Data-centre operators want to give a server two 10 Gb/s Ethernet links without changing its main board. They need a dual-port network adapter: a plug-in PCIe x8 card with a full-height bracket and two SFP+ ports. Technicians fit it with the server off and one chassis screw. They change optical modules or copper cables while it runs, and must see link and traffic from behind.

The card mates with a PCIe CEM slot. Its finger tab is 51.3 x 1.57 mm, and the bracket's outer face lies 59.05 mm ahead of the key. Ports and latches must lie 1.9 to 14.0 mm above the back of the board. Modules follow SFF-8432: 13.55 x 8.55 mm, with a latch post 0.65 mm proud. The network controller is settled: 27 mm square, 2.4 mm high, 7 W.

The maker assembles server electronics. It owns no moulding or casting tools, and nothing may be soldered after the reflow oven. The card works indoors, in the server's own air stream.

| Target | Limit |
|---|---|
| Yearly volume | 20,000 |
| Height of parts over the board's front | 14.47 mm |
| Height of parts over its back | 2.67 mm |
| Depth behind the bracket's outer face | 135 mm |
| Mass | 100 g |
| Heat from the whole card | 15 W |
| Air | 0 to 55 °C, 2 m/s |
| Warming of the air through the card | 15 K |
| Controller temperature | 105 °C |
| Steady force on the controller | 40 N |
| Outward push on a latched module | 11.5 to 22 N |
| Pull that a latched module bears | 90 N |
| Force to free a latch | 5 N |
| Radio emission | CISPR 32 class A |

## Design

## What the slot and the modules leave open

The slot fixes the fingers, and the chassis fixes the bracket. I can choose how the ports sit between them, how the heat leaves, and how a 90 N pull reaches the chassis.

Two bays stacked would need 2 x 8.95 + 3 x 0.25 = 18.7 mm, over the 14.47 mm allowed. They go side by side at 15.5 mm pitch, in one cage 30 mm wide.

Along the card come the cage, the heat sink and the power parts. The cage ends 44.3 mm behind the board's front edge. The sink runs from 47.1 to 106.9 mm and leaves 13.6 mm for power. The board is 120.5 mm long.

## Getting the ports into the bracket's opening

The bought SFF-8071 connector stands flat on the board, with its slot from 2.65 to 3.95 mm above it. A module's card lies 2.25 to 3.25 mm above the bay's floor.

| Choice | Option | Result |
|---|---|---|
| Cage | Flat on the board | Floor's underside is 1.52 mm over the board's back, outside the 1.9 mm edge |
| | Flat, raised 1.0 mm for latch travel | Module card reaches 4.5 mm over the board; the slot ends at 3.95 |
| | **Tilted 1.5° about its rear edge** | Underside is at 2.7 mm in the bracket and the roof at 12.2, and the card still enters the slot |
| Cage fixing | Soldered legs | Would hide the connectors' joints in the oven, or need soldering later |
| | **Press-fit legs** | Fitted cold, after the connectors are inspected |
| Sink | Plain plate, 22 cm² | 7 / (25 x 0.0022) = 127 K over the air |
| | Straight fins | Air cannot turn past the cage |
| | **Pins, about 131 cm²** | 7 / (25 x 0.0131) = 21 K |
| Sink metal | Copper | Adds about 48 g: 118 g in all |
| | **Aluminium** | About 70 g in all |

The sink sums assume 25 W/m²K.

With the tilt, the floor's plane is 0.37 mm over the board at the module card's edge. The card's underside is then at 2.62 mm, so the slot lifts the module's rear by 0.03 mm. The bay has 0.4 mm of height to spare.

## Holding and releasing a module

Each latch is a tongue cut in the cage floor, 6 mm wide, 12.5 mm long and 0.3 mm thick. It stands about 0.31 mm into the bay at its hole. To free the post it must move 0.31 + 0.65 = 0.96 mm. Pressed at the hole's front edge, 10.45 mm from the root, that takes 3 x 110,000 x 0.0135 x 0.96 / 10.45³ = 3.7 N, and less nearer the tip. The root sees 3.7 x 10.45 / 0.09 = 430 MPa, which asks for hard phosphor bronze. The bracket's notch stops the tongue about 0.8 mm below the floor's top.

Once unlatched, a module must move out by itself, or its post catches again. Arms cut from the cage's rear wall would open that wall, and nickel silver would not bear the 1,000 MPa and more that they see. A separate stainless spring, 0.25 mm thick, lies inside the wall with two arms a bay.

The arms lean 19.6° into the bay. At 18° they would stand 0.13 mm less far in, and push the shortest module with only 9.2 N. The steeper lean adds 3 N. The shortest module then gets 12.2 N, against 4 to 8 N of drag, a nominal one 16.4 N, and the longest, at equal tolerances, 13.4 + 4.2 + 3 = 20.6 N. The longest brings the strip to about 1,130 x 20.6 / 17.6 = 1,320 MPa. Pushed home, it bends the arms 0.15 mm more, to about 24 N and 1,540 MPa, so the strip is rolled to a tensile strength of 1,700 MPa. Its yield point must still be checked against that.

## Closing the gap round the ports

The bracket's window stands 0.55 mm off the cage. Foil leaves rise 0.9 mm, so each is squeezed 0.35 mm on all four sides. They wrap round the mouth into the bays, where they also wipe the modules. The bracket therefore slides on over a ramp and meets no free end. The cage's side and rear walls reach down to the board, and 17 legs join it to ground.

## Taking 7 W out behind a closed cage

The cage blocks 30 of the sink's 37 mm of width on the way to the bracket. Pins let the air turn to the grille on either side. At 2 m/s and the full 15 W, 41 round holes of 3 mm, or 290 mm², would let the air warm by 15 / (1.08 x 1005 x 0.00058) = 24 K. To stay within 15 K the grille needs 15 / (1.08 x 1005 x 15 x 2) = 0.00046 m², or 460 mm². It has 31 six-sided holes, 4.2 mm across flats, or 470 mm², and the air warms by 15 / (1.08 x 1005 x 0.00094) = 14.7 K.

The corners of the outer rows reach 0.7 mm past the 1.9 and 14.0 mm edges that bound the ports. A chassis that opens no wider covers about 1 mm² of each of these 20 holes. That leaves 450 mm², and the air warms by 15 / (1.08 x 1005 x 0.0009) = 15.4 K, or by 12.3 K at the card's own 12 W.

The webs between the holes are as wide as the steel is thick. The outer holes' corners end about 1 mm from the ribs' bends and may draw slightly there, which costs no air. The larger holes do take steel from the bracket. Counting only the ribs and the whole strips beside them, its section modulus at the grille is 3.9 mm³, where the round holes would leave 4.2. Under a pull the bracket may therefore yield from 51 x 3.9 / 4.2 = 47 N.

Two sprung push pins sit at opposite sides of the controller, so their resultant passes through its middle. Each spring has five active coils and is compressed 4 mm, which gives 70,000 x 0.6⁴ x 4 / (8 x 4.4³ x 5) = 10.6 N. Screws driven hard down would leave the force on the chip to the driver's torque.

## Fixing the bracket from behind

One status lamp a port, not drawn in the model, is to shine through the bracket at the board's front corner nearest that port and show both link and traffic. Fixing ears there would cover the lamps. The ears lie behind the board. Bush flange, ear and screw head add 0.6 + 0.86 + 0.8 = 2.26 mm, inside the 2.67 mm limit. The M2 screws have about 2 mm of thread in soldered bushes. In the server, one chassis screw holds the bracket by the notch in its top flange.

## Pieces and how they are made

At 20,000 a year, progressive dies suit the strip parts.

| Piece | Material | Process and what it asks |
|---|---|---|
| Board | FR-4, eight layers | Etched, plated, bevelled; each outer data pair over a ground plane |
| Bracket | DC01 steel, 0.86 | Stamped, nickel-plated; reliefs at rib ends |
| Cage shell, divider | Nickel silver, 0.25 | Stamped; slits wider than the strip is thick |
| Cage floor | Phosphor bronze, 0.3 | Stamped at 45° to the strip, plated; bend radius of two thicknesses |
| Kick-out spring | Stainless 301, 0.25, rolled to 1,700 MPa | Stamped; bend radius of four thicknesses |
| EMI collar, floor spring | Phosphor bronze, 0.07 | Stamped, plated; bend radius of two thicknesses in the leaves |
| Heat sink | Aluminium 6063-T6 | Extruded, sawn, milled, cross-cut, anodised; straight slots |
| Thermal pad | Filled silicone, 0.5 | Cut on a steel-rule die; plain outline |
| Pin springs | Stainless 304 wire | Coiled, closed ends |

Controller, connectors, push pins, bushes and screws are bought, so no mould is needed.

Bare cut edges on the bracket and the shell could cut a hand. The last stage of both dies therefore coins the exposed edges round; the model draws them square.

## Order of assembly

1. Reflow bushes, controller, connectors and small parts.
2. Put the kick-out spring and divider into the shell and close it with the floor. Slide on the floor spring, then the collar, and spot-weld by laser.
3. Press the cage into the board.
4. Stick the pad to the sink, lay both on the controller, and press the pins home through their springs.
5. Slide the bracket over the cage's mouth and drive both screws from behind.

## Check against the brief

| Target | Verdict |
|---|---|
| 20,000 a year | Met: dies, an extrusion and catalogue parts |
| 14.47 mm in front | Met: 13.7, at the push-pin heads; the bracket keeps its own standard outline |
| 2.67 mm behind | Met: 2.4, at the pin barbs |
| 135 mm deep | Met: 122.4 |
| 100 g | Met by estimate: 70 g |
| 15 W | Met by estimate: 12 W (controller 7, modules 3, converter loss 2) |
| 0 to 55 °C air, 2 m/s | To be tested |
| Air warms 15 K | Met by estimate at the card's 12 W: 11.8 K, or 12.3 K where the chassis covers the holes' corners. At 15 W it is 14.7 K, but 15.4 K with the corners covered, which misses: a card of that heat would need one more hole |
| Controller 105 °C | To be tested; 55 + 21 + 2 (pad) = 78 °C at its lid, before upstream heat |
| 40 N on controller | Met: about 21 N |
| Push 11.5 to 22 N | Not shown: I estimate 12.2 N with the shortest module, 16.4 N with a nominal one, 20.6 N with the longest, but a strip 0.01 mm off in thickness shifts these by about 12%, past either limit. The strip's tolerance must be worked out, and samples must confirm the push |
| Pull 90 N | Missed by estimate: the shell is at risk from 30 N; still to be tested |
| Latch 5 N | Missed by estimate, and to be tested: 3.7 N bends the tongue, and friction at the post, which a nominal module presses on the tongue with 16.4 N, adds to it. A friction coefficient above 1.3 / 16.4 = 0.08 takes the sum past 5 N, and dry metal usually has more: 0.2 gives 3.7 + 3.3 = 7.0 N. A softer tongue or a slicker catch must be worked out |
| Class A | To be tested; a slot remains under each latch, and the grille's holes are 4.8 mm from corner to corner |

The pull is the main weakness. With the card held by its bracket alone, I estimate that the bracket yields from about 47 N and the floor from 53 N, and that the shell's rear corner is at risk from 30 N. The host's slot should share the bracket's load but not the cage's, so only a pull test will show what holds. Before it, a stronger steel for the bracket and reinforcement of the floor and the shell's rear corner must be worked out for 90 N; a thicker floor would stiffen the latches.

Samples of the kick-out spring must confirm its push, and also that its hard strip takes the 20° bends at four thicknesses; they may need a larger radius. At the ends of the tolerances the foil hooks take a small set, though they still press. An unscrewed bracket can be bent by a knock of about 8 N, so its stronger steel must be chosen for that too.

Open points, not yet in the model that follows; they hold up the release:

- strength under the pull
- force to free a latch
- yield point of the kick-out spring, and tolerance of its push

design.py (build123d, millimetres) builds the pieces and their assembly, and ends with product, the parts list, where each made piece names the folder of its shop programs. Its other words: bodies: what moves as one, the first standing still; joins: how the copies of a body hold; flexible: thin and springy; stops: copies that meet at the end of a range; springs: their two ends; order: each copy with the way it comes from, and how far; show: about six seconds of the product at work; stands: false if it is held, hung or bolted down; mounted: what a wall, door or bench holds; part_of: the larger machine; limbs: a latch, tab or flap that bends as part of its piece; yearly: how many are made in a year; spec: the ratings, loads, sizes and flows of such a product; tools: tool points with their payload.

FILE: design.py
"""Dual-port SFP+ network adapter, PCIe x8, with a full-height bracket."""
from math import cos, radians, sin, tan

from build123d import *


# Card axes: x from the front edge, y up from the fingers' edge, z from the back of the board.
BOARD_L, BOARD_H, BOARD_T = 120.5, 48.5, 1.57
KEY_X, KEY_W, KEY_H = 57.15, 1.9, 8.4  # PCIe CEM x8 card edge
TAB_X0, TAB_X1, TAB_CHAMFER = KEY_X - 12.15, KEY_X + 39.15, 0.5
BEVEL_ANGLE, BEVEL_H = 20, 1.1
FOOT_L, FOOT_Y, NOTCH_Y, STEP_Y = 17.3, 4.5, 9.8, 13.5
GUARD_X0, GUARD_X1 = 33.6, 41.4  # keeps the card out of a PCI slot
PORTS_Y = 27.2
FIXINGS = [(8.5, PORTS_Y + side * 18.7) for side in (-1, 1)]
BUSH_D, BUSH_HOLE, BUSH_RING = 2.7, 2.8, 4.4
BUSH_L, BUSH_FLANGE_D, BUSH_FLANGE_T = 1.5, 4, 0.6  # the flange lies between board and ear
SCREW_D, SCREW_PITCH, SCREW_L, SCREW_HEAD_D, SCREW_HEAD_H = 2, 0.4, 3, 4, 0.8

# PCIe CEM full-height bracket, at the standard's length and place; x from its inner face.
BRACKET_T, BRACKET_R, BRACKET_W, BRACKET_L = 0.86, 0.6, 18.42, 120
BRACKET_X = KEY_X - 59.05 + BRACKET_T
FLANGE_Y, FLANGE_L, FLANGE_OUT, FLANGE_IN = 104.86, 11.43, 3.17, 2.54
TIP_Y = FLANGE_Y - BRACKET_L
BACK_Z = -1.26
FRONT_Z = BACK_Z + BRACKET_W
TIP_W, TIP_L, TIP_BENT, TIP_ANGLE = 10.2, 7.3, 5.5, 5
NOTCH_W, NOTCH_X = 4.42, -BRACKET_T - 5.08  # for the 6-32 chassis screw
DIMPLE_D, DIMPLE_H, DIMPLE_X = 1.2, 0.6, -8.3
RIB_Y0, RIB_Y1, RIB_H, RELIEF_W = 5, 96.2, 2.4, 1.2
EAR_W, EAR_HOLE = 5.4, 2.2
LAMP_D, LAMP_Z = 2.4, 2.9
WINDOW_GAP, LATCH_STOP_Z = 0.55, 1.9  # the stop is the edge of the CEM connector window
GRILLE_W, GRILLE_PITCH, GRILLE_Y0, GRILLE_Y1 = 4.2, 5.06, 4, 94  # six-sided holes, staggered; webs as wide as the steel is thick

# SFF-8432 cage; x from the mouth, y from the middle, z from one strip under the bays.
BAY_W, BAY_H, CAGE_L, BAY_PITCH = 14, 8.95, 48.8, 15.5
CAGE_X, STRIP_T, STRIP_R, SLIT = -4.5, 0.25, 0.25, 0.3
TILT, SKIRT_X = 1.5, 5  # the mouth is tilted up, so that ports and latches lie in the CEM connector window
BAYS = (-BAY_PITCH / 2, BAY_PITCH / 2)
CAGE_W, CAGE_H = BAY_PITCH + BAY_W + 2 * STRIP_T, BAY_H + 2 * STRIP_T
WALL_Y, LEAF_Y = (CAGE_W - STRIP_T) / 2, (BAY_PITCH - BAY_W - STRIP_T) / 2
BACK_X, ROOF_Z = CAGE_L - STRIP_T / 2, CAGE_H - STRIP_T / 2
VENT_D, VENT_X, VENT_PITCH, VENT_SPREAD, CORNER_RELIEF = 1.8, 13.3, 8.9, 4.2, 0.9
WALL_LEGS = {-WALL_Y: (17, 27, 37.5, 42, 46.5), WALL_Y: (13, 22.5, 32.5, 37.5, 42.5)}
DIVIDER_LEGS = {-LEAF_Y: (15.5, 32), LEAF_Y: (24, 44)}
REAR_LEGS, PAIRS_Y, PAIRS_W = (-14, 0, 14), (2.6, -2.2), 2  # the rear wall bridges each port's two data pairs
LEG_NECK, LEG_W, LEG_L, LEG_HOLE, EYE_W, EYE_L = 0.95, 1.2, 2.2, 1.05, 0.5, 1.3
TABS_X, TAB_L, TAB_PROUD = (11.4, 23, 43.9), 1.5, 0.15
LANCES_Z, LANCE_W, LANCE_X, LANCE_L, LANCE_IN = (2.9, 6.5), 2.2, 1.6, 7.5, 0.45  # the divider's fingers, 0.5 N each
FLOOR_L, FLOOR_T, FLOOR_TAB_X, PLAY = 36.5, 0.3, 3, 0.05
FLOOR_Z = STRIP_T - FLOOR_T
LIPS_X, LIP_L, LIP_H, LIP_R = (1.5, 19.8, 29.8), 3, 2.3, 0.6
TONGUE_W, TONGUE_L, TONGUE_RISE, FLARE_L, FLARE_ANGLE = 6, 12.5, 0.35, 1.2, 30
CATCH_X, CATCH_L, CATCH_W, CATCH_TIP = 2.35, 3.5, 3.6, 1.4  # for the SFF-8432 latch post, 2.5 behind the module's stop

# Kick-out arms: a latched module bends each pair 0.73 with 16 N, and 0.88 with 20 N when pushed home
KICK_T, KICK_KNEE, KICK_L, KICK_ANGLE, KICK_TIP = 0.25, 1.4, 5.1, 19.6, 0.45
KICK_TAPER = [(0.3, 4.3, 8.95), (1, 5, 8.95), (4.6, 7.3, 8.1)]  # along the arm: its lower and upper edge; clears the connector
KICK_BASE_Z, KICK_BASE_H, KICK_STEM = 0.9, 2.2, 1

# EMI leaves are drawn free: the window presses each arch in by 0.35, with 0.24 N a mm, and a module each finger with 0.5 to 1.2 N.
COLLAR_L, CLIP_Y, CLIP_W, WELD_TAB = 9.8, 3.5, 1.2, 0.9
FOIL_T, ARCH_ROOT, ARCH_RISE = 0.07, 8.5, 0.9
CREST_X = BRACKET_X - BRACKET_T / 2 - CAGE_X - CAGE_H / 2 * tan(radians(TILT))
HOOK_X, HOOK_H, HOOK_NOTCH = 0.2, 0.4, 0.4
FINGER_ROOT, FINGER_TIP, FINGER_IN, FINGER_PITCH = 0.7, 8, 0.45, 3.4
SIDE_Z0, SIDE_Z1, FLOOR_LEAF_Y, FLOOR_LEAF_W, FLOOR_BAND_X = 2.7, 8.3, 4.9, 2.6, 14.3

# SFF-8071 module connector, flat on the board; its slot begins 38.4 behind the tilted mouth
SOCKET_X, SOCKET_L, SOCKET_W, SOCKET_H = 38.5, 9.2, 11.2, 5.4
SLOT_W, SLOT_H, SLOT_L, SLOT_Z = 9.4, 1.3, 6, 3.3  # SLOT_Z is its middle over the board
PEG_X, PEG_PITCH, PEG_D, PEG_HOLE = 42.6, 9.6, 1.45, 1.55

# Heat sink; origin at the lower left corner of its underside.
SINK_X, SINK_Y = 47.1, 10.7
FINS, FIN_T, FIN_PITCH, FIN_R = 25, 1, 2.45, 0.4
ROWS, ROW_PITCH, CROSS_CUT = 12, 3.2, 1.4
BASE_T, FIN_H = 2, 7.5
SINK_L, SINK_W = (FINS - 1) * FIN_PITCH + FIN_T, ROWS * ROW_PITCH - CROSS_CUT
CORNER_L, CORNER_W, CORNER_R = 12.2, 7.3, 1.25
SEAT_ROWS, FRONT_SEAT_FINS, REAR_SEAT_FINS = 3, 4, 9
PINS = [(52.4, 44), (90.8, 14.7)]
PIN_HEAD_D, PIN_HEAD_H, PIN_DIMPLE = 6.8, 1.5, 1.8
PIN_D, PIN_HOLE, SINK_HOLE, BARB_D, BARB_W, BARB_L, SPLIT_W, SPLIT_L = 2.85, 3, 3.2, 3.7, 2.2, 2.4, 1, 7
SPRING_D, SPRING_WIRE, SPRING_FITTED, SPRING_FREE = 5, 0.6, 7.3, 11.3
CHIP_X, CHIP_Y = [(a + b) / 2 for a, b in zip(*PINS)]
CHIP_W, CHIP_H, LID_W, PAD_W, PAD_T, PAD_R = 27, 2.4, 25, 24, 0.5, 1
CHIP_WATTS = 7
SINK_Z = BOARD_T + CHIP_H + PAD_T
PIN_GRIP = SINK_Z + BASE_T + SPRING_FITTED

LEG_HOLES = [(CAGE_X + x, PORTS_Y + y) for y, xs in (WALL_LEGS | DIVIDER_LEGS).items() for x in xs]
LEG_HOLES += [(CAGE_X + BACK_X, PORTS_Y + y) for y in REAR_LEGS]
CARD = Pos(0, 0, -TIP_Y) * Rot(90, 0, 0)
CAGE = CARD * Pos(CAGE_X + CAGE_L, PORTS_Y, BOARD_T) * Rot(0, TILT, 0) * Pos(-CAGE_L, 0, 0)
BOARD_LINE = Pos(CAGE_L, 0) * Rot(0, 0, TILT) * Pos(-CAGE_L, 0)  # the face of the board, in a sketch of the cage's side
LEFT = (Align.MIN, Align.CENTER)
CORNER = (Align.MIN, Align.MIN)
ON = (Align.CENTER, Align.CENTER, Align.MIN)


def lift(x):
    """How high the tilted cage stands over the board, x behind its mouth."""
    return (CAGE_L - x) * tan(radians(TILT))


def strip(points, t, r):
    """Section of a strip t thick along the corners of its middle line, bent at inside radius r."""
    with BuildSketch() as section:
        with BuildLine():
            FilletPolyline(*points, radius=r + t / 2)
        trace(line_width=t)
    return section.sketch


def span(u0, u1, v0, v1, mode=Mode.ADD):
    """A rectangle of the open sketch, by its edges."""
    with Locations(((u0 + u1) / 2, (v0 + v1) / 2)):
        Rectangle(abs(u1 - u0), abs(v1 - v0), mode=mode)


def rounded(corners):
    """A face from corners (u, v, radius)."""
    with BuildSketch() as face:
        Polygon(*[c[:2] for c in corners], align=None)
        for u, v, r in corners:
            if r:
                fillet(face.vertices().sort_by_distance((u, v, 0))[0], r)
    return face.sketch


def board_outline():
    key, relief, c = KEY_W / 2, (TAB_X0 - GUARD_X1) / 2, TAB_CHAMFER
    return rounded([
        (0, FOOT_Y, 0.8), (FOOT_L, FOOT_Y, 0.8), (FOOT_L, NOTCH_Y, 0.8), (GUARD_X0, NOTCH_Y, 0.8),
        (GUARD_X0, FOOT_Y, 0.3), (GUARD_X1, FOOT_Y, 0.3), (GUARD_X1, NOTCH_Y, relief - 0.4), (TAB_X0, NOTCH_Y, relief - 0.4),
        (TAB_X0, c, 0), (TAB_X0 + c, 0, 0), (KEY_X - key - c, 0, 0), (KEY_X - key, c, 0),
        (KEY_X - key, KEY_H, key - 0.05), (KEY_X + key, KEY_H, key - 0.05),
        (KEY_X + key, c, 0), (KEY_X + key + c, 0, 0), (TAB_X1 - c, 0, 0), (TAB_X1, c, 0),
        (TAB_X1, STEP_Y, 0.8), (BOARD_L, STEP_Y, 0.8), (BOARD_L, BOARD_H, 0.8), (0, BOARD_H, 0.8)])


def make_board():
    with BuildPart() as board:
        with BuildSketch():
            add(board_outline())
            pegs = [(CAGE_X + PEG_X, PORTS_Y + y + side * PEG_PITCH / 2) for y in BAYS for side in (-1, 1)]
            for places, d in ((FIXINGS, BUSH_HOLE), (PINS, PIN_HOLE), (LEG_HOLES, LEG_HOLE), (pegs, PEG_HOLE)):
                with Locations(places):
                    Circle(d / 2, mode=Mode.SUBTRACT)
        extrude(amount=BOARD_T)
        with BuildSketch(Plane.YZ.offset(TAB_X0)):
            cut = BEVEL_H * tan(radians(BEVEL_ANGLE))
            Polygon((0, 0), (BEVEL_H, 0), (0, cut), align=None)
            Polygon((0, BOARD_T), (0, BOARD_T - cut), (BEVEL_H, BOARD_T), align=None)
        extrude(amount=TAB_X1 - TAB_X0, mode=Mode.SUBTRACT)
    return board.part


def make_bracket():
    t, r, mid = BRACKET_T, BRACKET_R, -BRACKET_T / 2
    shoulder, top = (BRACKET_W - TIP_W) / 2, FLANGE_Y + t
    neck, ear_z, ear_root = RIB_Y1 + RELIEF_W, -BUSH_FLANGE_T - t / 2, r + t / 2 - BUSH_FLANGE_T
    ear_y0, mid_z = FIXINGS[0][1] - EAR_W / 2, BACK_Z + BRACKET_W / 2
    sill, lintel = [BOARD_T + lift(CREST_X) + z for z in (FLOOR_Z - WINDOW_GAP, CAGE_H + WINDOW_GAP)]
    grille = [(y + side * (k + (1 - row) / 2) * GRILLE_PITCH, mid_z + row * GRILLE_PITCH * cos(radians(30)))
              for side, (_, y) in zip((-1, 1), FIXINGS) for row in (-1, 0, 1) for k in range(int(BRACKET_L / GRILLE_PITCH))]
    reach = GRILLE_W / 2 / cos(radians(30))
    grille_hole = rounded([(reach * cos(radians(a)), reach * sin(radians(a)), 0.3) for a in range(30, 390, 60)])
    with BuildPart() as bracket:
        # plate, with its tip and top flange
        with BuildSketch(Plane.XY.offset(BACK_Z - FLANGE_OUT)):
            kick = radians(TIP_ANGLE)
            add(strip([(mid - TIP_BENT * sin(kick), TIP_Y), (mid, TIP_Y + TIP_BENT * cos(kick)),
                       (mid, top - t / 2), (-FLANGE_L, top - t / 2)], t, r))
        extrude(amount=BRACKET_W + FLANGE_OUT)
        with BuildSketch(Plane.YZ):
            add(rounded([
                (TIP_Y - 1, BACK_Z + shoulder, 0), (TIP_Y + TIP_L, BACK_Z + shoulder, 1), (TIP_Y + TIP_L + shoulder, BACK_Z, 1),
                (neck, BACK_Z, 0), (neck + FLANGE_OUT, BACK_Z - FLANGE_OUT, 1), (top + 1, BACK_Z - FLANGE_OUT, 0),
                (top + 1, FRONT_Z - FLANGE_IN, 0), (RIB_Y0 - RELIEF_W, FRONT_Z - FLANGE_IN, 0), (RIB_Y0 - RELIEF_W, FRONT_Z, 0.5),
                (TIP_Y + TIP_L + shoulder, FRONT_Z, 1), (TIP_Y + TIP_L, FRONT_Z - shoulder, 1), (TIP_Y - 1, FRONT_Z - shoulder, 0)]))
            span(ear_y0 - RELIEF_W, neck, BACK_Z, ear_root, Mode.SUBTRACT)
            with Locations((ear_y0 - RELIEF_W / 2, ear_root), (neck - RELIEF_W / 2, ear_root)):
                Circle(RELIEF_W / 2, mode=Mode.SUBTRACT)
        extrude(amount=2 * FLANGE_L, both=True, mode=Mode.INTERSECT)
        # stiffening rib
        with BuildSketch(Plane.XZ.offset(-RIB_Y1)):
            add(strip([(mid, FRONT_Z - FLANGE_IN), (mid, FRONT_Z - t / 2), (RIB_H, FRONT_Z - t / 2)], t, r))
        extrude(amount=RIB_Y1 - RIB_Y0)
        # a second rib behind the board carries both ears and backs the window's sill
        ear_x = FIXINGS[0][0] - BRACKET_X
        with BuildSketch(Plane.XZ.offset(-RIB_Y1)):
            add(strip([(mid, ear_root), (mid, ear_z), (ear_x + EAR_W, ear_z)], t, r))
        extrude(amount=RIB_Y1 - ear_y0)
        with BuildSketch() as scrap:
            span(RIB_H, ear_x + EAR_W, 0, top)
            with Locations([(ear_x, y) for _, y in FIXINGS]):
                Rectangle(ear_x, EAR_W, align=(Align.MAX, Align.CENTER), mode=Mode.SUBTRACT)
                Circle(EAR_W / 2, mode=Mode.SUBTRACT)
                Circle(EAR_HOLE / 2)
            fillet(scrap.vertices().group_by(Axis.X)[0].filter_by_position(Axis.Y, ear_y0 + 1, RIB_Y1), 1)
        extrude(amount=2 * ear_z, mode=Mode.SUBTRACT)
        ends = bracket.edges().filter_by(Axis.Z).filter_by_position(Axis.X, RIB_H - 0.01, RIB_H + 0.01)
        ends = [e for e in ends if not RIB_Y0 + 0.1 < e.center().Y < RIB_Y1 - 0.1]
        ends += [e for e in bracket.edges().filter_by_position(Axis.X, -FLANGE_L - 0.01, -FLANGE_L + 0.01) if e.length < 1]
        ends += [e for e in bracket.edges().filter_by_position(Axis.Y, TIP_Y - 0.1, TIP_Y + 0.1) if e.length < 1]
        fillet(ends, 1.2)
        # port window with room for the latches, lamp holes and grille
        with BuildSketch(Plane.YZ):
            with Locations((PORTS_Y, (sill + lintel) / 2)):
                RectangleRounded(CAGE_W + 2 * WINDOW_GAP, lintel - sill, 0.45)
            with Locations([(PORTS_Y + y, sill + 1) for y in BAYS]):
                RectangleRounded(TONGUE_W + 2 * WINDOW_GAP, 2 * (sill + 1 - LATCH_STOP_Z), 0.25)
            with Locations([(y, LAMP_Z) for _, y in FIXINGS]):
                Circle(LAMP_D / 2)
            with Locations([(y, z) for y, z in grille if GRILLE_Y0 < y < GRILLE_Y1]):
                add(grille_hole)
        extrude(amount=-t, mode=Mode.SUBTRACT)
        # screw notch and earthing dimple
        with BuildSketch(Plane.XZ.offset(-top)):
            with Locations((NOTCH_X, BACK_Z - FLANGE_OUT)):
                SlotCenterToCenter(2 * FLANGE_OUT, NOTCH_W, rotation=90)
        extrude(amount=t, mode=Mode.SUBTRACT)
        for y, mode in ((FLANGE_Y, Mode.ADD), (top, Mode.SUBTRACT)):
            with Locations(Plane((DIMPLE_X, y, mid_z), z_dir=(0, -1, 0))):
                Cone(DIMPLE_D / 2 + DIMPLE_H, DIMPLE_D / 2, DIMPLE_H, align=ON, mode=mode)
    return bracket.part


def leg():
    """Needle-eye press-fit leg that hangs from the face of the board."""
    half = [(LEG_NECK / 2, STRIP_T, 0), (LEG_NECK / 2, 0, 0), (LEG_W / 2, -0.35, 0.5), (LEG_W / 2, -1.35, 0.5), (0.2, -LEG_L, 0.15)]
    with BuildSketch() as face:
        add(rounded([(-u, v, r) for u, v, r in half] + half[::-1]))
        with Locations((0, -0.85)):
            SlotOverall(EYE_L, EYE_W, rotation=90, mode=Mode.SUBTRACT)
    return face.sketch


def make_cage_shell():
    t, r = STRIP_T, STRIP_R
    with BuildPart() as shell:
        # roof and side walls
        with BuildSketch(Plane.YZ):
            add(strip([(-WALL_Y, 0), (-WALL_Y, ROOF_Z), (WALL_Y, ROOF_Z), (WALL_Y, 0)], t, r))
        extrude(amount=CAGE_L)
        # the walls reach down to the board
        for y, xs in WALL_LEGS.items():
            with BuildSketch(Plane.XZ.offset(-y)):
                Polygon((SKIRT_X, 0), (SKIRT_X, -lift(SKIRT_X)), (CAGE_L, 0), align=None)
                with Locations([BOARD_LINE * Pos(x, 0) for x in xs]):
                    add(leg())
            extrude(amount=t / 2, both=True)
        with BuildSketch(Plane.XZ):
            span(CAGE_L - CORNER_RELIEF, CAGE_L, CAGE_H - CORNER_RELIEF, CAGE_H)
            for x in LIPS_X:
                span(x - LIP_L / 2 - SLIT, x + LIP_L / 2 + SLIT, -lift(0), t + LIP_R)
        extrude(amount=CAGE_W, both=True, mode=Mode.SUBTRACT)
        # notches sink the collar's hooks into the mouth, which is the module's stop
        with BuildSketch(Plane.YZ):
            with Locations((0, ROOF_Z)):
                Rectangle(CAGE_W - 2 * (t + r) - SLIT, 2 * t)
            span(-CAGE_W, CAGE_W, SIDE_Z0 - SLIT / 2, SIDE_Z1 + SLIT / 2)
        extrude(amount=HOOK_NOTCH, mode=Mode.SUBTRACT)
        # rear wall
        with BuildSketch(Plane.XZ):
            add(strip([(CAGE_L - CORNER_RELIEF, ROOF_Z), (BACK_X, ROOF_Z), (BACK_X, CAGE_H - CORNER_RELIEF)], t, r))
        extrude(amount=CAGE_W / 2 - CORNER_RELIEF, both=True)
        with BuildSketch(Plane.YZ.offset(BACK_X)):
            span(t + PLAY - CAGE_W / 2, CAGE_W / 2 - t - PLAY, 0, CAGE_H - CORNER_RELIEF)
            with Locations([(y + v, 0) for y in BAYS for v in PAIRS_Y]):
                Rectangle(PAIRS_W, 2 * SLIT, mode=Mode.SUBTRACT)
            with Locations([(y, 0) for y in REAR_LEGS]):
                add(leg())
        extrude(amount=t / 2, both=True)
        # vents and slots for the divider's tabs
        with BuildSketch(Plane.XY.offset(ROOF_Z)):
            with Locations([(VENT_X + 1.5 * VENT_PITCH, y) for y in BAYS]), GridLocations(VENT_PITCH, 0, 4, 1):
                Circle(VENT_D / 2)
            with Locations([(VENT_X + 2 * VENT_PITCH, y) for y in BAYS]), GridLocations(VENT_PITCH, 2 * VENT_SPREAD, 4, 2):
                Circle(VENT_D / 2)
            with Locations([(x, y) for x in TABS_X for y in DIVIDER_LEGS]):
                Rectangle(TAB_L + 2 * PLAY, t + 2 * PLAY)
        extrude(amount=t, both=True, mode=Mode.SUBTRACT)
    return shell.part

def make_cage_divider():
    """One strip folded at the mouth into two walls, each with two fingers that press on its module."""
    t, top, nose, rear = STRIP_T, CAGE_H - STRIP_T, 1, CAGE_L - STRIP_T - PLAY
    crest, tip = LANCE_X + LANCE_L, LANCE_X + LANCE_L + 1
    with BuildPart() as divider:
        with BuildSketch(Plane.XY.offset(t)):
            add(strip([(nose, -LEAF_Y), (t / 2, -LEAF_Y), (t / 2, LEAF_Y), (nose, LEAF_Y)], t, STRIP_R))
        extrude(amount=BAY_H - HOOK_H)
        for side, (y, xs) in zip((-1, 1), DIVIDER_LEGS.items()):
            with BuildSketch(Plane.XZ.offset(-y)):
                span(nose, rear - KICK_T, t, top)
                span(nose, rear, t, KICK_BASE_Z - PLAY)  # the toe carries the kick-out spring
                for x in TABS_X:
                    span(x - TAB_L / 2, x + TAB_L / 2, top, CAGE_H + TAB_PROUD)
                span(FLOOR_TAB_X - TAB_L / 2, FLOOR_TAB_X + TAB_L / 2, FLOOR_Z, t)
                with Locations([BOARD_LINE * Pos(x, 0) for x in xs]):
                    Rectangle(TAB_L, lift(0), align=(Align.CENTER, Align.MIN))
                    add(leg())
                for z in LANCES_Z:
                    span(LANCE_X - SLIT, tip + SLIT, z - LANCE_W / 2 - SLIT, z + LANCE_W / 2 + SLIT, Mode.SUBTRACT)
            extrude(amount=t / 2, both=True)
            for z in LANCES_Z:
                with BuildSketch(Plane.XY.offset(z)):
                    add(strip([(LANCE_X - SLIT, y), (LANCE_X, y), (crest, y + side * LANCE_IN), (tip, y + side * 2 * PLAY)], t, 2 * t))
                extrude(amount=LANCE_W / 2, both=True)
    return divider.part

def make_cage_floor():
    """Floor of both bays, with latch tongues and welding lips; its rear edge turns down to the board."""
    t, mid, edge = FLOOR_T, FLOOR_Z + FLOOR_T / 2, CAGE_W / 2 - STRIP_T - PLAY
    lip_y, lip_root, crest = (CAGE_W + t) / 2, CAGE_W / 2 - LIP_R - SLIT, mid + TONGUE_RISE
    slots = [(x, y) for y, xs in DIVIDER_LEGS.items() for x in (FLOOR_TAB_X, *xs) if x < FLOOR_L]
    with BuildPart() as floor:
        with BuildSketch(Plane.XZ):
            add(strip([(0, mid), (FLOOR_L - FLARE_L, mid), (FLOOR_L, t / 2 - lift(FLOOR_L))], t, LIP_R))
        extrude(amount=edge, both=True)
        with BuildSketch():
            for y in BAYS:
                span(0, TONGUE_L + SLIT, y - TONGUE_W / 2 - SLIT, y + TONGUE_W / 2 + SLIT)
                with Locations((0, y)):
                    Rectangle(HOOK_NOTCH, 2 * FLOOR_LEAF_Y + FLOOR_LEAF_W + SLIT, align=LEFT)
            with Locations(slots):
                Rectangle(TAB_L + 4 * PLAY, STRIP_T + 2 * PLAY)
            with Locations([(x, side * edge) for x in LIPS_X for side in (-1, 1)]):
                Rectangle(LIP_L + 2 * SLIT, 2 * (edge - lip_root))
        extrude(amount=t, both=True, mode=Mode.SUBTRACT)
        for x in LIPS_X:
            with BuildSketch(Plane.YZ.offset(x)):
                for side in (-1, 1):
                    add(strip([(side * lip_root, mid), (side * lip_y, mid), (side * lip_y, LIP_H)], t, LIP_R))
            extrude(amount=LIP_L / 2, both=True)
        # each tongue stands up into its bay, so that it presses on the module's underside
        for y in BAYS:
            with BuildSketch(Plane.XZ.offset(-y)):
                add(strip([(TONGUE_L + SLIT, mid), (TONGUE_L, mid), (FLARE_L, crest),
                           (t / 4, crest - FLARE_L * tan(radians(FLARE_ANGLE)))], t, LIP_R))
            extrude(amount=TONGUE_W / 2, both=True)
            with BuildSketch():
                add(rounded([(CATCH_X, y + CATCH_W / 2, 0.15), (CATCH_X, y - CATCH_W / 2, 0.15), (CATCH_X + CATCH_L, y - CATCH_TIP / 2, 0.4),
                             (CATCH_X + CATCH_L, y + CATCH_TIP / 2, 0.4)]))
            extrude(amount=crest + t, mode=Mode.SUBTRACT)
    return floor.part


def make_kick_spring():
    """A strip behind the connectors with two tapered arms for each bay, which rock on their knees against the rear wall."""
    t, lean, edge = KICK_T, radians(KICK_ANGLE), CAGE_W / 2 - STRIP_T - PLAY
    x, y, (_, low, high) = -KICK_L * sin(lean), KICK_KNEE + KICK_L * cos(lean), KICK_TAPER[0]
    taper = [*KICK_TAPER, (2 * KICK_L, *KICK_TAPER[-1][1:])]
    with BuildPart() as arms:
        with BuildSketch(Plane.XY.offset(low)):
            add(strip([(0, 0), (0, KICK_KNEE), (x, y), (x, y + KICK_TIP)], t, 4 * t))
        extrude(amount=high - low)
        with BuildSketch(Plane((0, KICK_KNEE, 0), (-sin(lean), cos(lean), 0), (cos(lean), sin(lean), 0))):
            Polygon((2 * KICK_L, low), *[(s, z) for s, z, _ in taper[::-1]], align=None)
            Polygon(*[(s, z) for s, _, z in taper[1:]], (2 * KICK_L, high), align=None)
        extrude(amount=1, both=True, mode=Mode.SUBTRACT)
        mirror(about=Plane.XZ)
    with BuildPart() as spring:
        with BuildSketch(Plane.YZ):
            span(-edge, edge, KICK_BASE_Z, KICK_BASE_Z + KICK_BASE_H)
            for y in BAYS:
                span(y - KICK_STEM / 2, y + KICK_STEM / 2, KICK_BASE_Z, low)
        extrude(amount=t / 2, both=True)
        with Locations([(0, y, 0) for y in BAYS]):
            add(arms.part)
    return spring.part


def emi_leaf(wall):
    """Section of a leaf, from the outer face of a wall: it arches under the bracket, hooks round the mouth and arches again inside the bay."""
    t = FOIL_T
    return strip([(ARCH_ROOT + SLIT, t / 2), (ARCH_ROOT, t / 2), (CREST_X, ARCH_RISE - t / 2), (HOOK_X, -t / 2), (HOOK_X, -HOOK_H),
                  ((HOOK_NOTCH + FINGER_TIP) / 2, t / 2 - wall - FINGER_IN), (FINGER_TIP, -wall - t)], t, 2 * t)


def make_emi_collar():
    """Band round the cage's roof and sides, with leaves that press on the bracket and on the modules."""
    t, leaf, gap = FOIL_T, emi_leaf(STRIP_T), CLIP_W / 2 + SLIT
    top, side_y, corner = CAGE_H + t / 2, (CAGE_W + t) / 2, CAGE_W / 2 - STRIP_T - STRIP_R - SLIT
    roof = [(-corner, -CLIP_Y - gap), (gap - CLIP_Y, CLIP_Y - gap), (CLIP_Y + gap, corner)]
    roof += [(y - CLIP_W / 2, y + CLIP_W / 2) for y in (-CLIP_Y, CLIP_Y)]
    side_w = (SIDE_Z1 - SIDE_Z0 - SLIT) / 2
    with BuildPart() as collar:
        for y0, y1 in roof:
            extrude(Plane((0, y1, CAGE_H), (1, 0, 0), (0, -1, 0)) * leaf, amount=y1 - y0, dir=(0, -1, 0))
        # inside, the wide leaves are slit into fingers and the middle one clears the divider
        with BuildSketch(Plane.YZ.offset(FINGER_ROOT)):
            Rectangle(BAY_PITCH - BAY_W + 2 * SLIT, 2 * ROOF_Z)
            with GridLocations(CLIP_Y + gap + corner, 0, 2, 1), GridLocations(FINGER_PITCH, 0, 2, 1):
                Rectangle(SLIT, 2 * ROOF_Z)
        extrude(amount=FINGER_TIP, mode=Mode.SUBTRACT)
        for side in (-1, 1):
            for z in (SIDE_Z0, SIDE_Z1 - side_w):
                extrude(Plane((0, side * CAGE_W / 2, z), (1, 0, 0), (0, 0, side)) * leaf, amount=side_w, dir=(0, 0, 1))
        with BuildSketch(Plane.YZ.offset(COLLAR_L)):
            add(strip([(-side_y, SIDE_Z0), (-side_y, top), (side_y, top), (side_y, SIDE_Z0)], t, STRIP_T + STRIP_R))
        extrude(amount=ARCH_ROOT + SLIT - COLLAR_L)
        with BuildSketch(Plane.XY.offset(CAGE_H)):
            with Locations([(COLLAR_L, y) for y in BAYS]), GridLocations(0, 2 * VENT_SPREAD, 1, 2):
                SlotCenterToCenter(WELD_TAB, WELD_TAB)
        extrude(amount=t)
    return collar.part


def make_emi_floor_spring():
    """The same leaves under the floor, one at each side of each latch tongue."""
    edge = BAYS[1] + FLOOR_LEAF_Y + FLOOR_LEAF_W / 2
    with BuildPart() as spring:
        with BuildSketch(Plane.XY.offset(FLOOR_Z)):
            span(ARCH_ROOT + SLIT, FLOOR_BAND_X, -edge, edge)
            for y in BAYS:
                span(0, TONGUE_L + SLIT, y - TONGUE_W / 2 - SLIT, y + TONGUE_W / 2 + SLIT, Mode.SUBTRACT)
        extrude(amount=-FOIL_T)
        for y in [y + side * FLOOR_LEAF_Y for y in BAYS for side in (-1, 1)]:
            extrude(Plane((0, y, FLOOR_Z), (1, 0, 0), (0, 1, 0)) * emi_leaf(FLOOR_T), amount=FLOOR_LEAF_W / 2, both=True)
    return spring.part


def sink_section():
    """The extrusion: base and fins, with round tips and roots."""
    with BuildSketch() as section:
        Rectangle(SINK_L, BASE_T, align=CORNER)
        with GridLocations(FIN_PITCH, 0, FINS, 1, align=CORNER):
            Rectangle(FIN_T, BASE_T + FIN_H, align=CORNER)
        fillet(section.vertices(), FIN_R)
    return section.sketch


CROSS_CUTS = [k * ROW_PITCH - CROSS_CUT / 2 for k in range(1, ROWS)]
SEAT_W = CROSS_CUTS[SEAT_ROWS - 1]
FRONT_SEAT_L, REAR_SEAT_L = [n * FIN_PITCH - FIN_R - PLAY for n in (FRONT_SEAT_FINS, REAR_SEAT_FINS)]
SINK_HOLES = [(x - SINK_X, y - SINK_Y) for x, y in PINS]


def make_heat_sink():
    with BuildPart() as sink:
        with BuildSketch(Plane.XZ):
            add(sink_section())
        extrude(amount=-SINK_W)
        # cross cuts and the push pins' seats
        with BuildSketch(Plane.XY.offset(BASE_T)):
            with Locations([(0, y) for y in CROSS_CUTS]):
                Rectangle(SINK_L, CROSS_CUT, align=LEFT)
            span(0, FRONT_SEAT_L, SINK_W - SEAT_W, SINK_W)
            span(SINK_L - REAR_SEAT_L, SINK_L, 0, SEAT_W)
        extrude(amount=FIN_H, mode=Mode.SUBTRACT)
        with BuildSketch():
            with Locations((SINK_L, 0)):
                RectangleRounded(2 * CORNER_L, 2 * CORNER_W, CORNER_R)
            with Locations(SINK_HOLES):
                Circle(SINK_HOLE / 2)
        extrude(amount=BASE_T, mode=Mode.SUBTRACT)
    return sink.part


def make_thermal_pad():
    with BuildPart() as pad:
        with BuildSketch():
            RectangleRounded(PAD_W, PAD_W, PAD_R)
        extrude(amount=PAD_T)
    return pad.part


def make_spring():
    with BuildPart() as spring:
        Cylinder(SPRING_D / 2, SPRING_FITTED, align=ON)
        Hole(SPRING_D / 2 - SPRING_WIRE)
    return spring.part


def make_push_pin():
    """Origin where the barb bears on the back of the board."""
    top = PIN_GRIP + PIN_HEAD_H
    with BuildPart() as pin:
        with BuildSketch(Plane.XZ):
            add(rounded([(0, -BARB_L, 0), (1, -BARB_L, 0), (BARB_D / 2, -0.4, 0), (BARB_D / 2, 0, 0), (PIN_D / 2, 0, 0),
                         (PIN_D / 2, PIN_GRIP, 0), (PIN_HEAD_D / 2, PIN_GRIP, 0), (PIN_HEAD_D / 2, top, 0.6),
                         (PIN_DIMPLE / 2, top, 0), (0, top - PIN_DIMPLE / 2, 0)]))
        revolve(axis=Axis.Z)
        with Locations((0, 0, -BARB_L)):
            Box(SPLIT_W, BARB_D, SPLIT_L, align=ON, mode=Mode.SUBTRACT)
            with GridLocations(0, BARB_W + BARB_D, 1, 2):
                Box(BARB_D, BARB_D, BARB_L, align=ON, mode=Mode.SUBTRACT)
    return pin.part


def make_controller():
    with BuildPart() as chip:
        Box(CHIP_W, CHIP_W, CHIP_H * 2 / 3, align=ON)
        Box(LID_W, LID_W, CHIP_H, align=ON)
    return chip.part


def make_connector():
    with BuildPart() as socket:
        Box(SOCKET_L, SOCKET_W, SOCKET_H, align=(*LEFT, Align.MIN))
        with Locations((0, 0, SLOT_Z)):
            Box(SLOT_L, SLOT_W, SLOT_H, align=(*LEFT, Align.CENTER), mode=Mode.SUBTRACT)
        chamfer(socket.faces().sort_by(Axis.X)[0].inner_wires()[0].edges(), 0.4)
        with Locations((PEG_X - SOCKET_X, 0, -1)), GridLocations(0, PEG_PITCH, 1, 2):
            Cylinder(PEG_D / 2, 1, align=ON)
    return socket.part


def make_bush():
    with BuildPart() as bush:
        Cylinder(BUSH_D / 2, BUSH_L, align=ON)
        with Locations((0, 0, -BUSH_FLANGE_T)):
            Cylinder(BUSH_FLANGE_D / 2, BUSH_FLANGE_T, align=ON)
        chamfer(bush.edges().sort_by(Axis.Z)[0], 0.3)  # leads the ear on
        Hole(SCREW_D / 2)
    return bush.part


def make_screw():
    with BuildPart() as screw:
        Cylinder(SCREW_HEAD_D / 2, SCREW_HEAD_H, align=ON)
        fillet(screw.edges().sort_by(Axis.Z)[-1], 0.3)
        with Locations((0, 0, -SCREW_L)):
            Cylinder(SCREW_D / 2, SCREW_L, align=ON)
        with Locations((0, 0, SCREW_HEAD_H)), PolarLocations(0, 2, angular_range=180):
            Box(1.8, 0.4, 1.4, mode=Mode.SUBTRACT)
    return screw.part


if __name__ == "__main__":
    connector, bush, screw, pin, spring = make_connector(), make_bush(), make_screw(), make_push_pin(), make_spring()
    assembly = Compound(children=[
        CARD * Pos(BRACKET_X, 0, 0) * make_bracket(),  # Bracket-1
        CARD * make_board(),  # Board-1
        CARD * Pos(CHIP_X, CHIP_Y, BOARD_T) * make_controller(),  # Controller-1
        *[CARD * Pos(CAGE_X + SOCKET_X, PORTS_Y + y, BOARD_T) * connector for y in BAYS],  # Module connector
        *[CARD * Pos(x, y, 0) * bush for x, y in FIXINGS],  # Threaded bush
        CAGE * make_cage_shell(),  # Cage shell-1
        CAGE * make_cage_divider(),  # Cage divider-1
        CAGE * make_cage_floor(),  # Cage floor-1
        CAGE * Pos(CAGE_L - STRIP_T - KICK_T / 2, 0, 0) * make_kick_spring(),  # Kick-out spring-1
        CAGE * make_emi_collar(),  # EMI spring collar-1
        CAGE * make_emi_floor_spring(),  # EMI floor spring-1
        CARD * Pos(CHIP_X, CHIP_Y, BOARD_T + CHIP_H) * make_thermal_pad(),  # Thermal pad-1
        CARD * Pos(SINK_X, SINK_Y, SINK_Z) * make_heat_sink(),  # Heat sink-1
        *[CARD * Pos(x, y, SINK_Z + BASE_T) * spring for x, y in PINS],  # Pin spring
        *[CARD * Pos(x, y, 0) * pin for x, y in PINS],  # Push pin
        *[CARD * Pos(x, y, -BUSH_FLANGE_T - BRACKET_T) * Rot(180, 0, 0) * screw for x, y in FIXINGS],  # Bracket screw
    ])

FACE, BACK, MOUTH = [0, -1, 0], [0, 1, 0], [-1, 0, 0]
CAGE_UNDER, CAGE_MOUTH = list(-Plane(CAGE).z_dir), list(-Plane(CAGE).x_dir)
LATCH_TURN = 6.75  # down to the bracket's notch
product = {
    "name": "Dual-port SFP+ network adapter",
    "yearly": 20000,
    "pieces": {
        "Bracket": {"folder": "bracket", "material": "steel DC01", "finish": "nickel"},
        "Board": {"folder": "board", "material": "FR4", "finish": "black plastic"},  # black solder mask
        "Cage shell": {"folder": "cage_shell", "material": "nickel silver", "finish": "nickel silver"},
        "Cage divider": {"folder": "cage_divider", "material": "nickel silver", "finish": "nickel silver"},
        "Cage floor": {"folder": "cage_floor", "material": "phosphor bronze", "finish": "nickel"},
        "Kick-out spring": {"folder": "kick_spring", "material": "stainless spring steel 301", "finish": "stainless steel", "flexible": True},
        "EMI spring collar": {"folder": "emi_collar", "material": "phosphor bronze", "finish": "nickel", "flexible": True},
        "EMI floor spring": {"folder": "emi_floor_spring", "material": "phosphor bronze", "finish": "nickel", "flexible": True},
        "Heat sink": {"folder": "heat_sink", "material": "aluminium 6063-T6", "finish": "aluminium"},
        "Thermal pad": {"folder": "thermal_pad", "material": "silicone", "finish": "grey rubber"},  # ceramic-filled, 3 W/mK
        "Pin spring": {"folder": "pin_spring", "material": "stainless steel 304", "finish": "stainless steel"},
        "Controller": {"bought": f"10 Gb Ethernet controller, BGA-676 27 x 27, {CHIP_WATTS} W", "finish": "nickel", "grams": 6},
        "Module connector": {"bought": "SFP+ connector, 20 contacts, SFF-8071", "finish": "black plastic", "grams": 0.8},
        "Push pin": {"bought": "heat sink push pin 3 x 14", "material": "PA6", "finish": "black plastic", "grams": 0.2, "flexible": True},
        "Threaded bush": {"bought": "solder-in threaded bush M2", "material": "brass C360", "finish": "tin", "grams": 0.05,
                          "threads": [{"male": False, "d": SCREW_D, "pitch": SCREW_PITCH, "from": [0, 0, -BUSH_FLANGE_T], "to": [0, 0, BUSH_L]}]},
        "Bracket screw": {"bought": "wafer head screw M2x3, thread lock", "material": "cold-heading steel C10C", "finish": "zinc steel", "grams": 0.15,
                          "threads": [{"male": True, "d": SCREW_D, "pitch": SCREW_PITCH, "from": [0, 0, 0], "to": [0, 0, -SCREW_L]}]},
    },
    "bodies": {"card": []},
    "joins": [
        ["Controller-1", "Board-1", "solder"],
        *[[f"{part}-{k}", "Board-1", "solder"] for part in ("Module connector", "Threaded bush") for k in (1, 2)],
        *[[f"{part}-1", "Cage shell-1", "weld"] for part in ("Cage divider", "Cage floor", "EMI spring collar")],  # laser spot welds
        *[[f"{part}-1", "Cage floor-1", "weld"] for part in ("Cage divider", "EMI floor spring")],
        *[[f"{part}-1", "Board-1", "press"] for part in ("Cage shell", "Cage divider")],  # the needle eyes close in their holes
        ["Thermal pad-1", "Heat sink-1", "glue"],  # the pad's own tack, and the springs' pressure
        *[[f"Push pin-{k}", "Board-1", "snap"] for k in (1, 2)],
    ],
    "limbs": [{"name": f"latch {k}", "of": "Cage floor-1",
               "box": [[-1, y - TONGUE_W / 2 - SLIT / 2, -1], [TONGUE_L - SLIT, y + TONGUE_W / 2 + SLIT / 2, 1]],
               "at": list((CAGE * Pos(TONGUE_L - SLIT, y, FLOOR_Z + FLOOR_T / 2)).position), "axis": [0, 0, -1], "range": [0, LATCH_TURN]} for k, y in enumerate(BAYS, 1)],
    "stops": [{"joint": f"latch {k}", "at": LATCH_TURN, "between": [f"latch {k}", "Bracket-1"]} for k in (1, 2)],
    "springs": [{"copy": f"Pin spring-{k}", "from": ["card", [x, -SINK_Z - BASE_T, y - TIP_Y]], "to": ["card", [x, -PIN_GRIP, y - TIP_Y]]}
                for k, (x, y) in enumerate(PINS, 1)],
    "order": [
        {"put": ["Board-1"]},
        {"put": ["Threaded bush-1", "Threaded bush-2"], "from": BACK, "travel": 5},
        {"put": ["Controller-1", "Module connector-1", "Module connector-2"], "from": FACE, "travel": 10},
        {"group": "cage", "steps": [
            {"put": ["Cage shell-1"]},
            {"put": ["Kick-out spring-1"], "from": CAGE_UNDER, "travel": 15},
            {"put": ["Cage divider-1"], "from": CAGE_UNDER, "travel": 15},
            {"put": ["Cage floor-1"], "from": CAGE_UNDER, "travel": 10},
            {"put": ["EMI floor spring-1"], "from": CAGE_MOUTH, "travel": 18},
            {"put": ["EMI spring collar-1"], "from": CAGE_MOUTH, "travel": 15}]},
        {"put": ["@cage"], "from": FACE, "travel": 15},
        {"group": "sink", "steps": [{"put": ["Heat sink-1"]}, {"put": ["Thermal pad-1"], "from": BACK, "travel": 5}]},
        {"put": ["@sink"], "from": FACE, "travel": 15},
        {"put": ["Pin spring-1", "Pin spring-2"], "from": FACE, "travel": 12},
        {"put": ["Push pin-1", "Push pin-2"], "from": FACE, "travel": 20},
        {"put": ["Bracket-1"], "from": MOUTH, "travel": 20},
        {"put": ["Bracket screw-1", "Bracket screw-2"], "from": BACK, "travel": 8},
    ],
    "show": [{"move": {"latch 1": LATCH_TURN}, "seconds": 0.9}, {"move": {"latch 1": 0}, "seconds": 0.5},
             {"move": {"latch 2": LATCH_TURN}, "seconds": 0.9}, {"move": {"latch 2": 0}, "seconds": 0.5}, {"light": True, "seconds": 3}],
    "stands": False,
    "mounted": ["Bracket-1"],  # the host's slot holds the finger tab too
    "part_of": "server",
    "spec": {"mates": [["Board-1", "PCIe card"], ["Bracket-1", "PCIe bracket"], ["Cage shell-1", "SFP cage"]],
             "swap": {"pull": [0, 0, 1], "grip": "Bracket-1", "tools": True},
             "air": {"in": [1, 0, 0], "watts": 12, "rise": 15, "m_s": 2},
             "loads": [{"on": "Cage floor-1", "newtons": 90, "way": CAGE_MOUTH, "at": list((CAGE * Pos(CATCH_X, BAYS[0], STRIP_T / 2)).position)}],
             "celsius": [0, 55], "volts": 12, "watts": 12, "grams": 70},
}
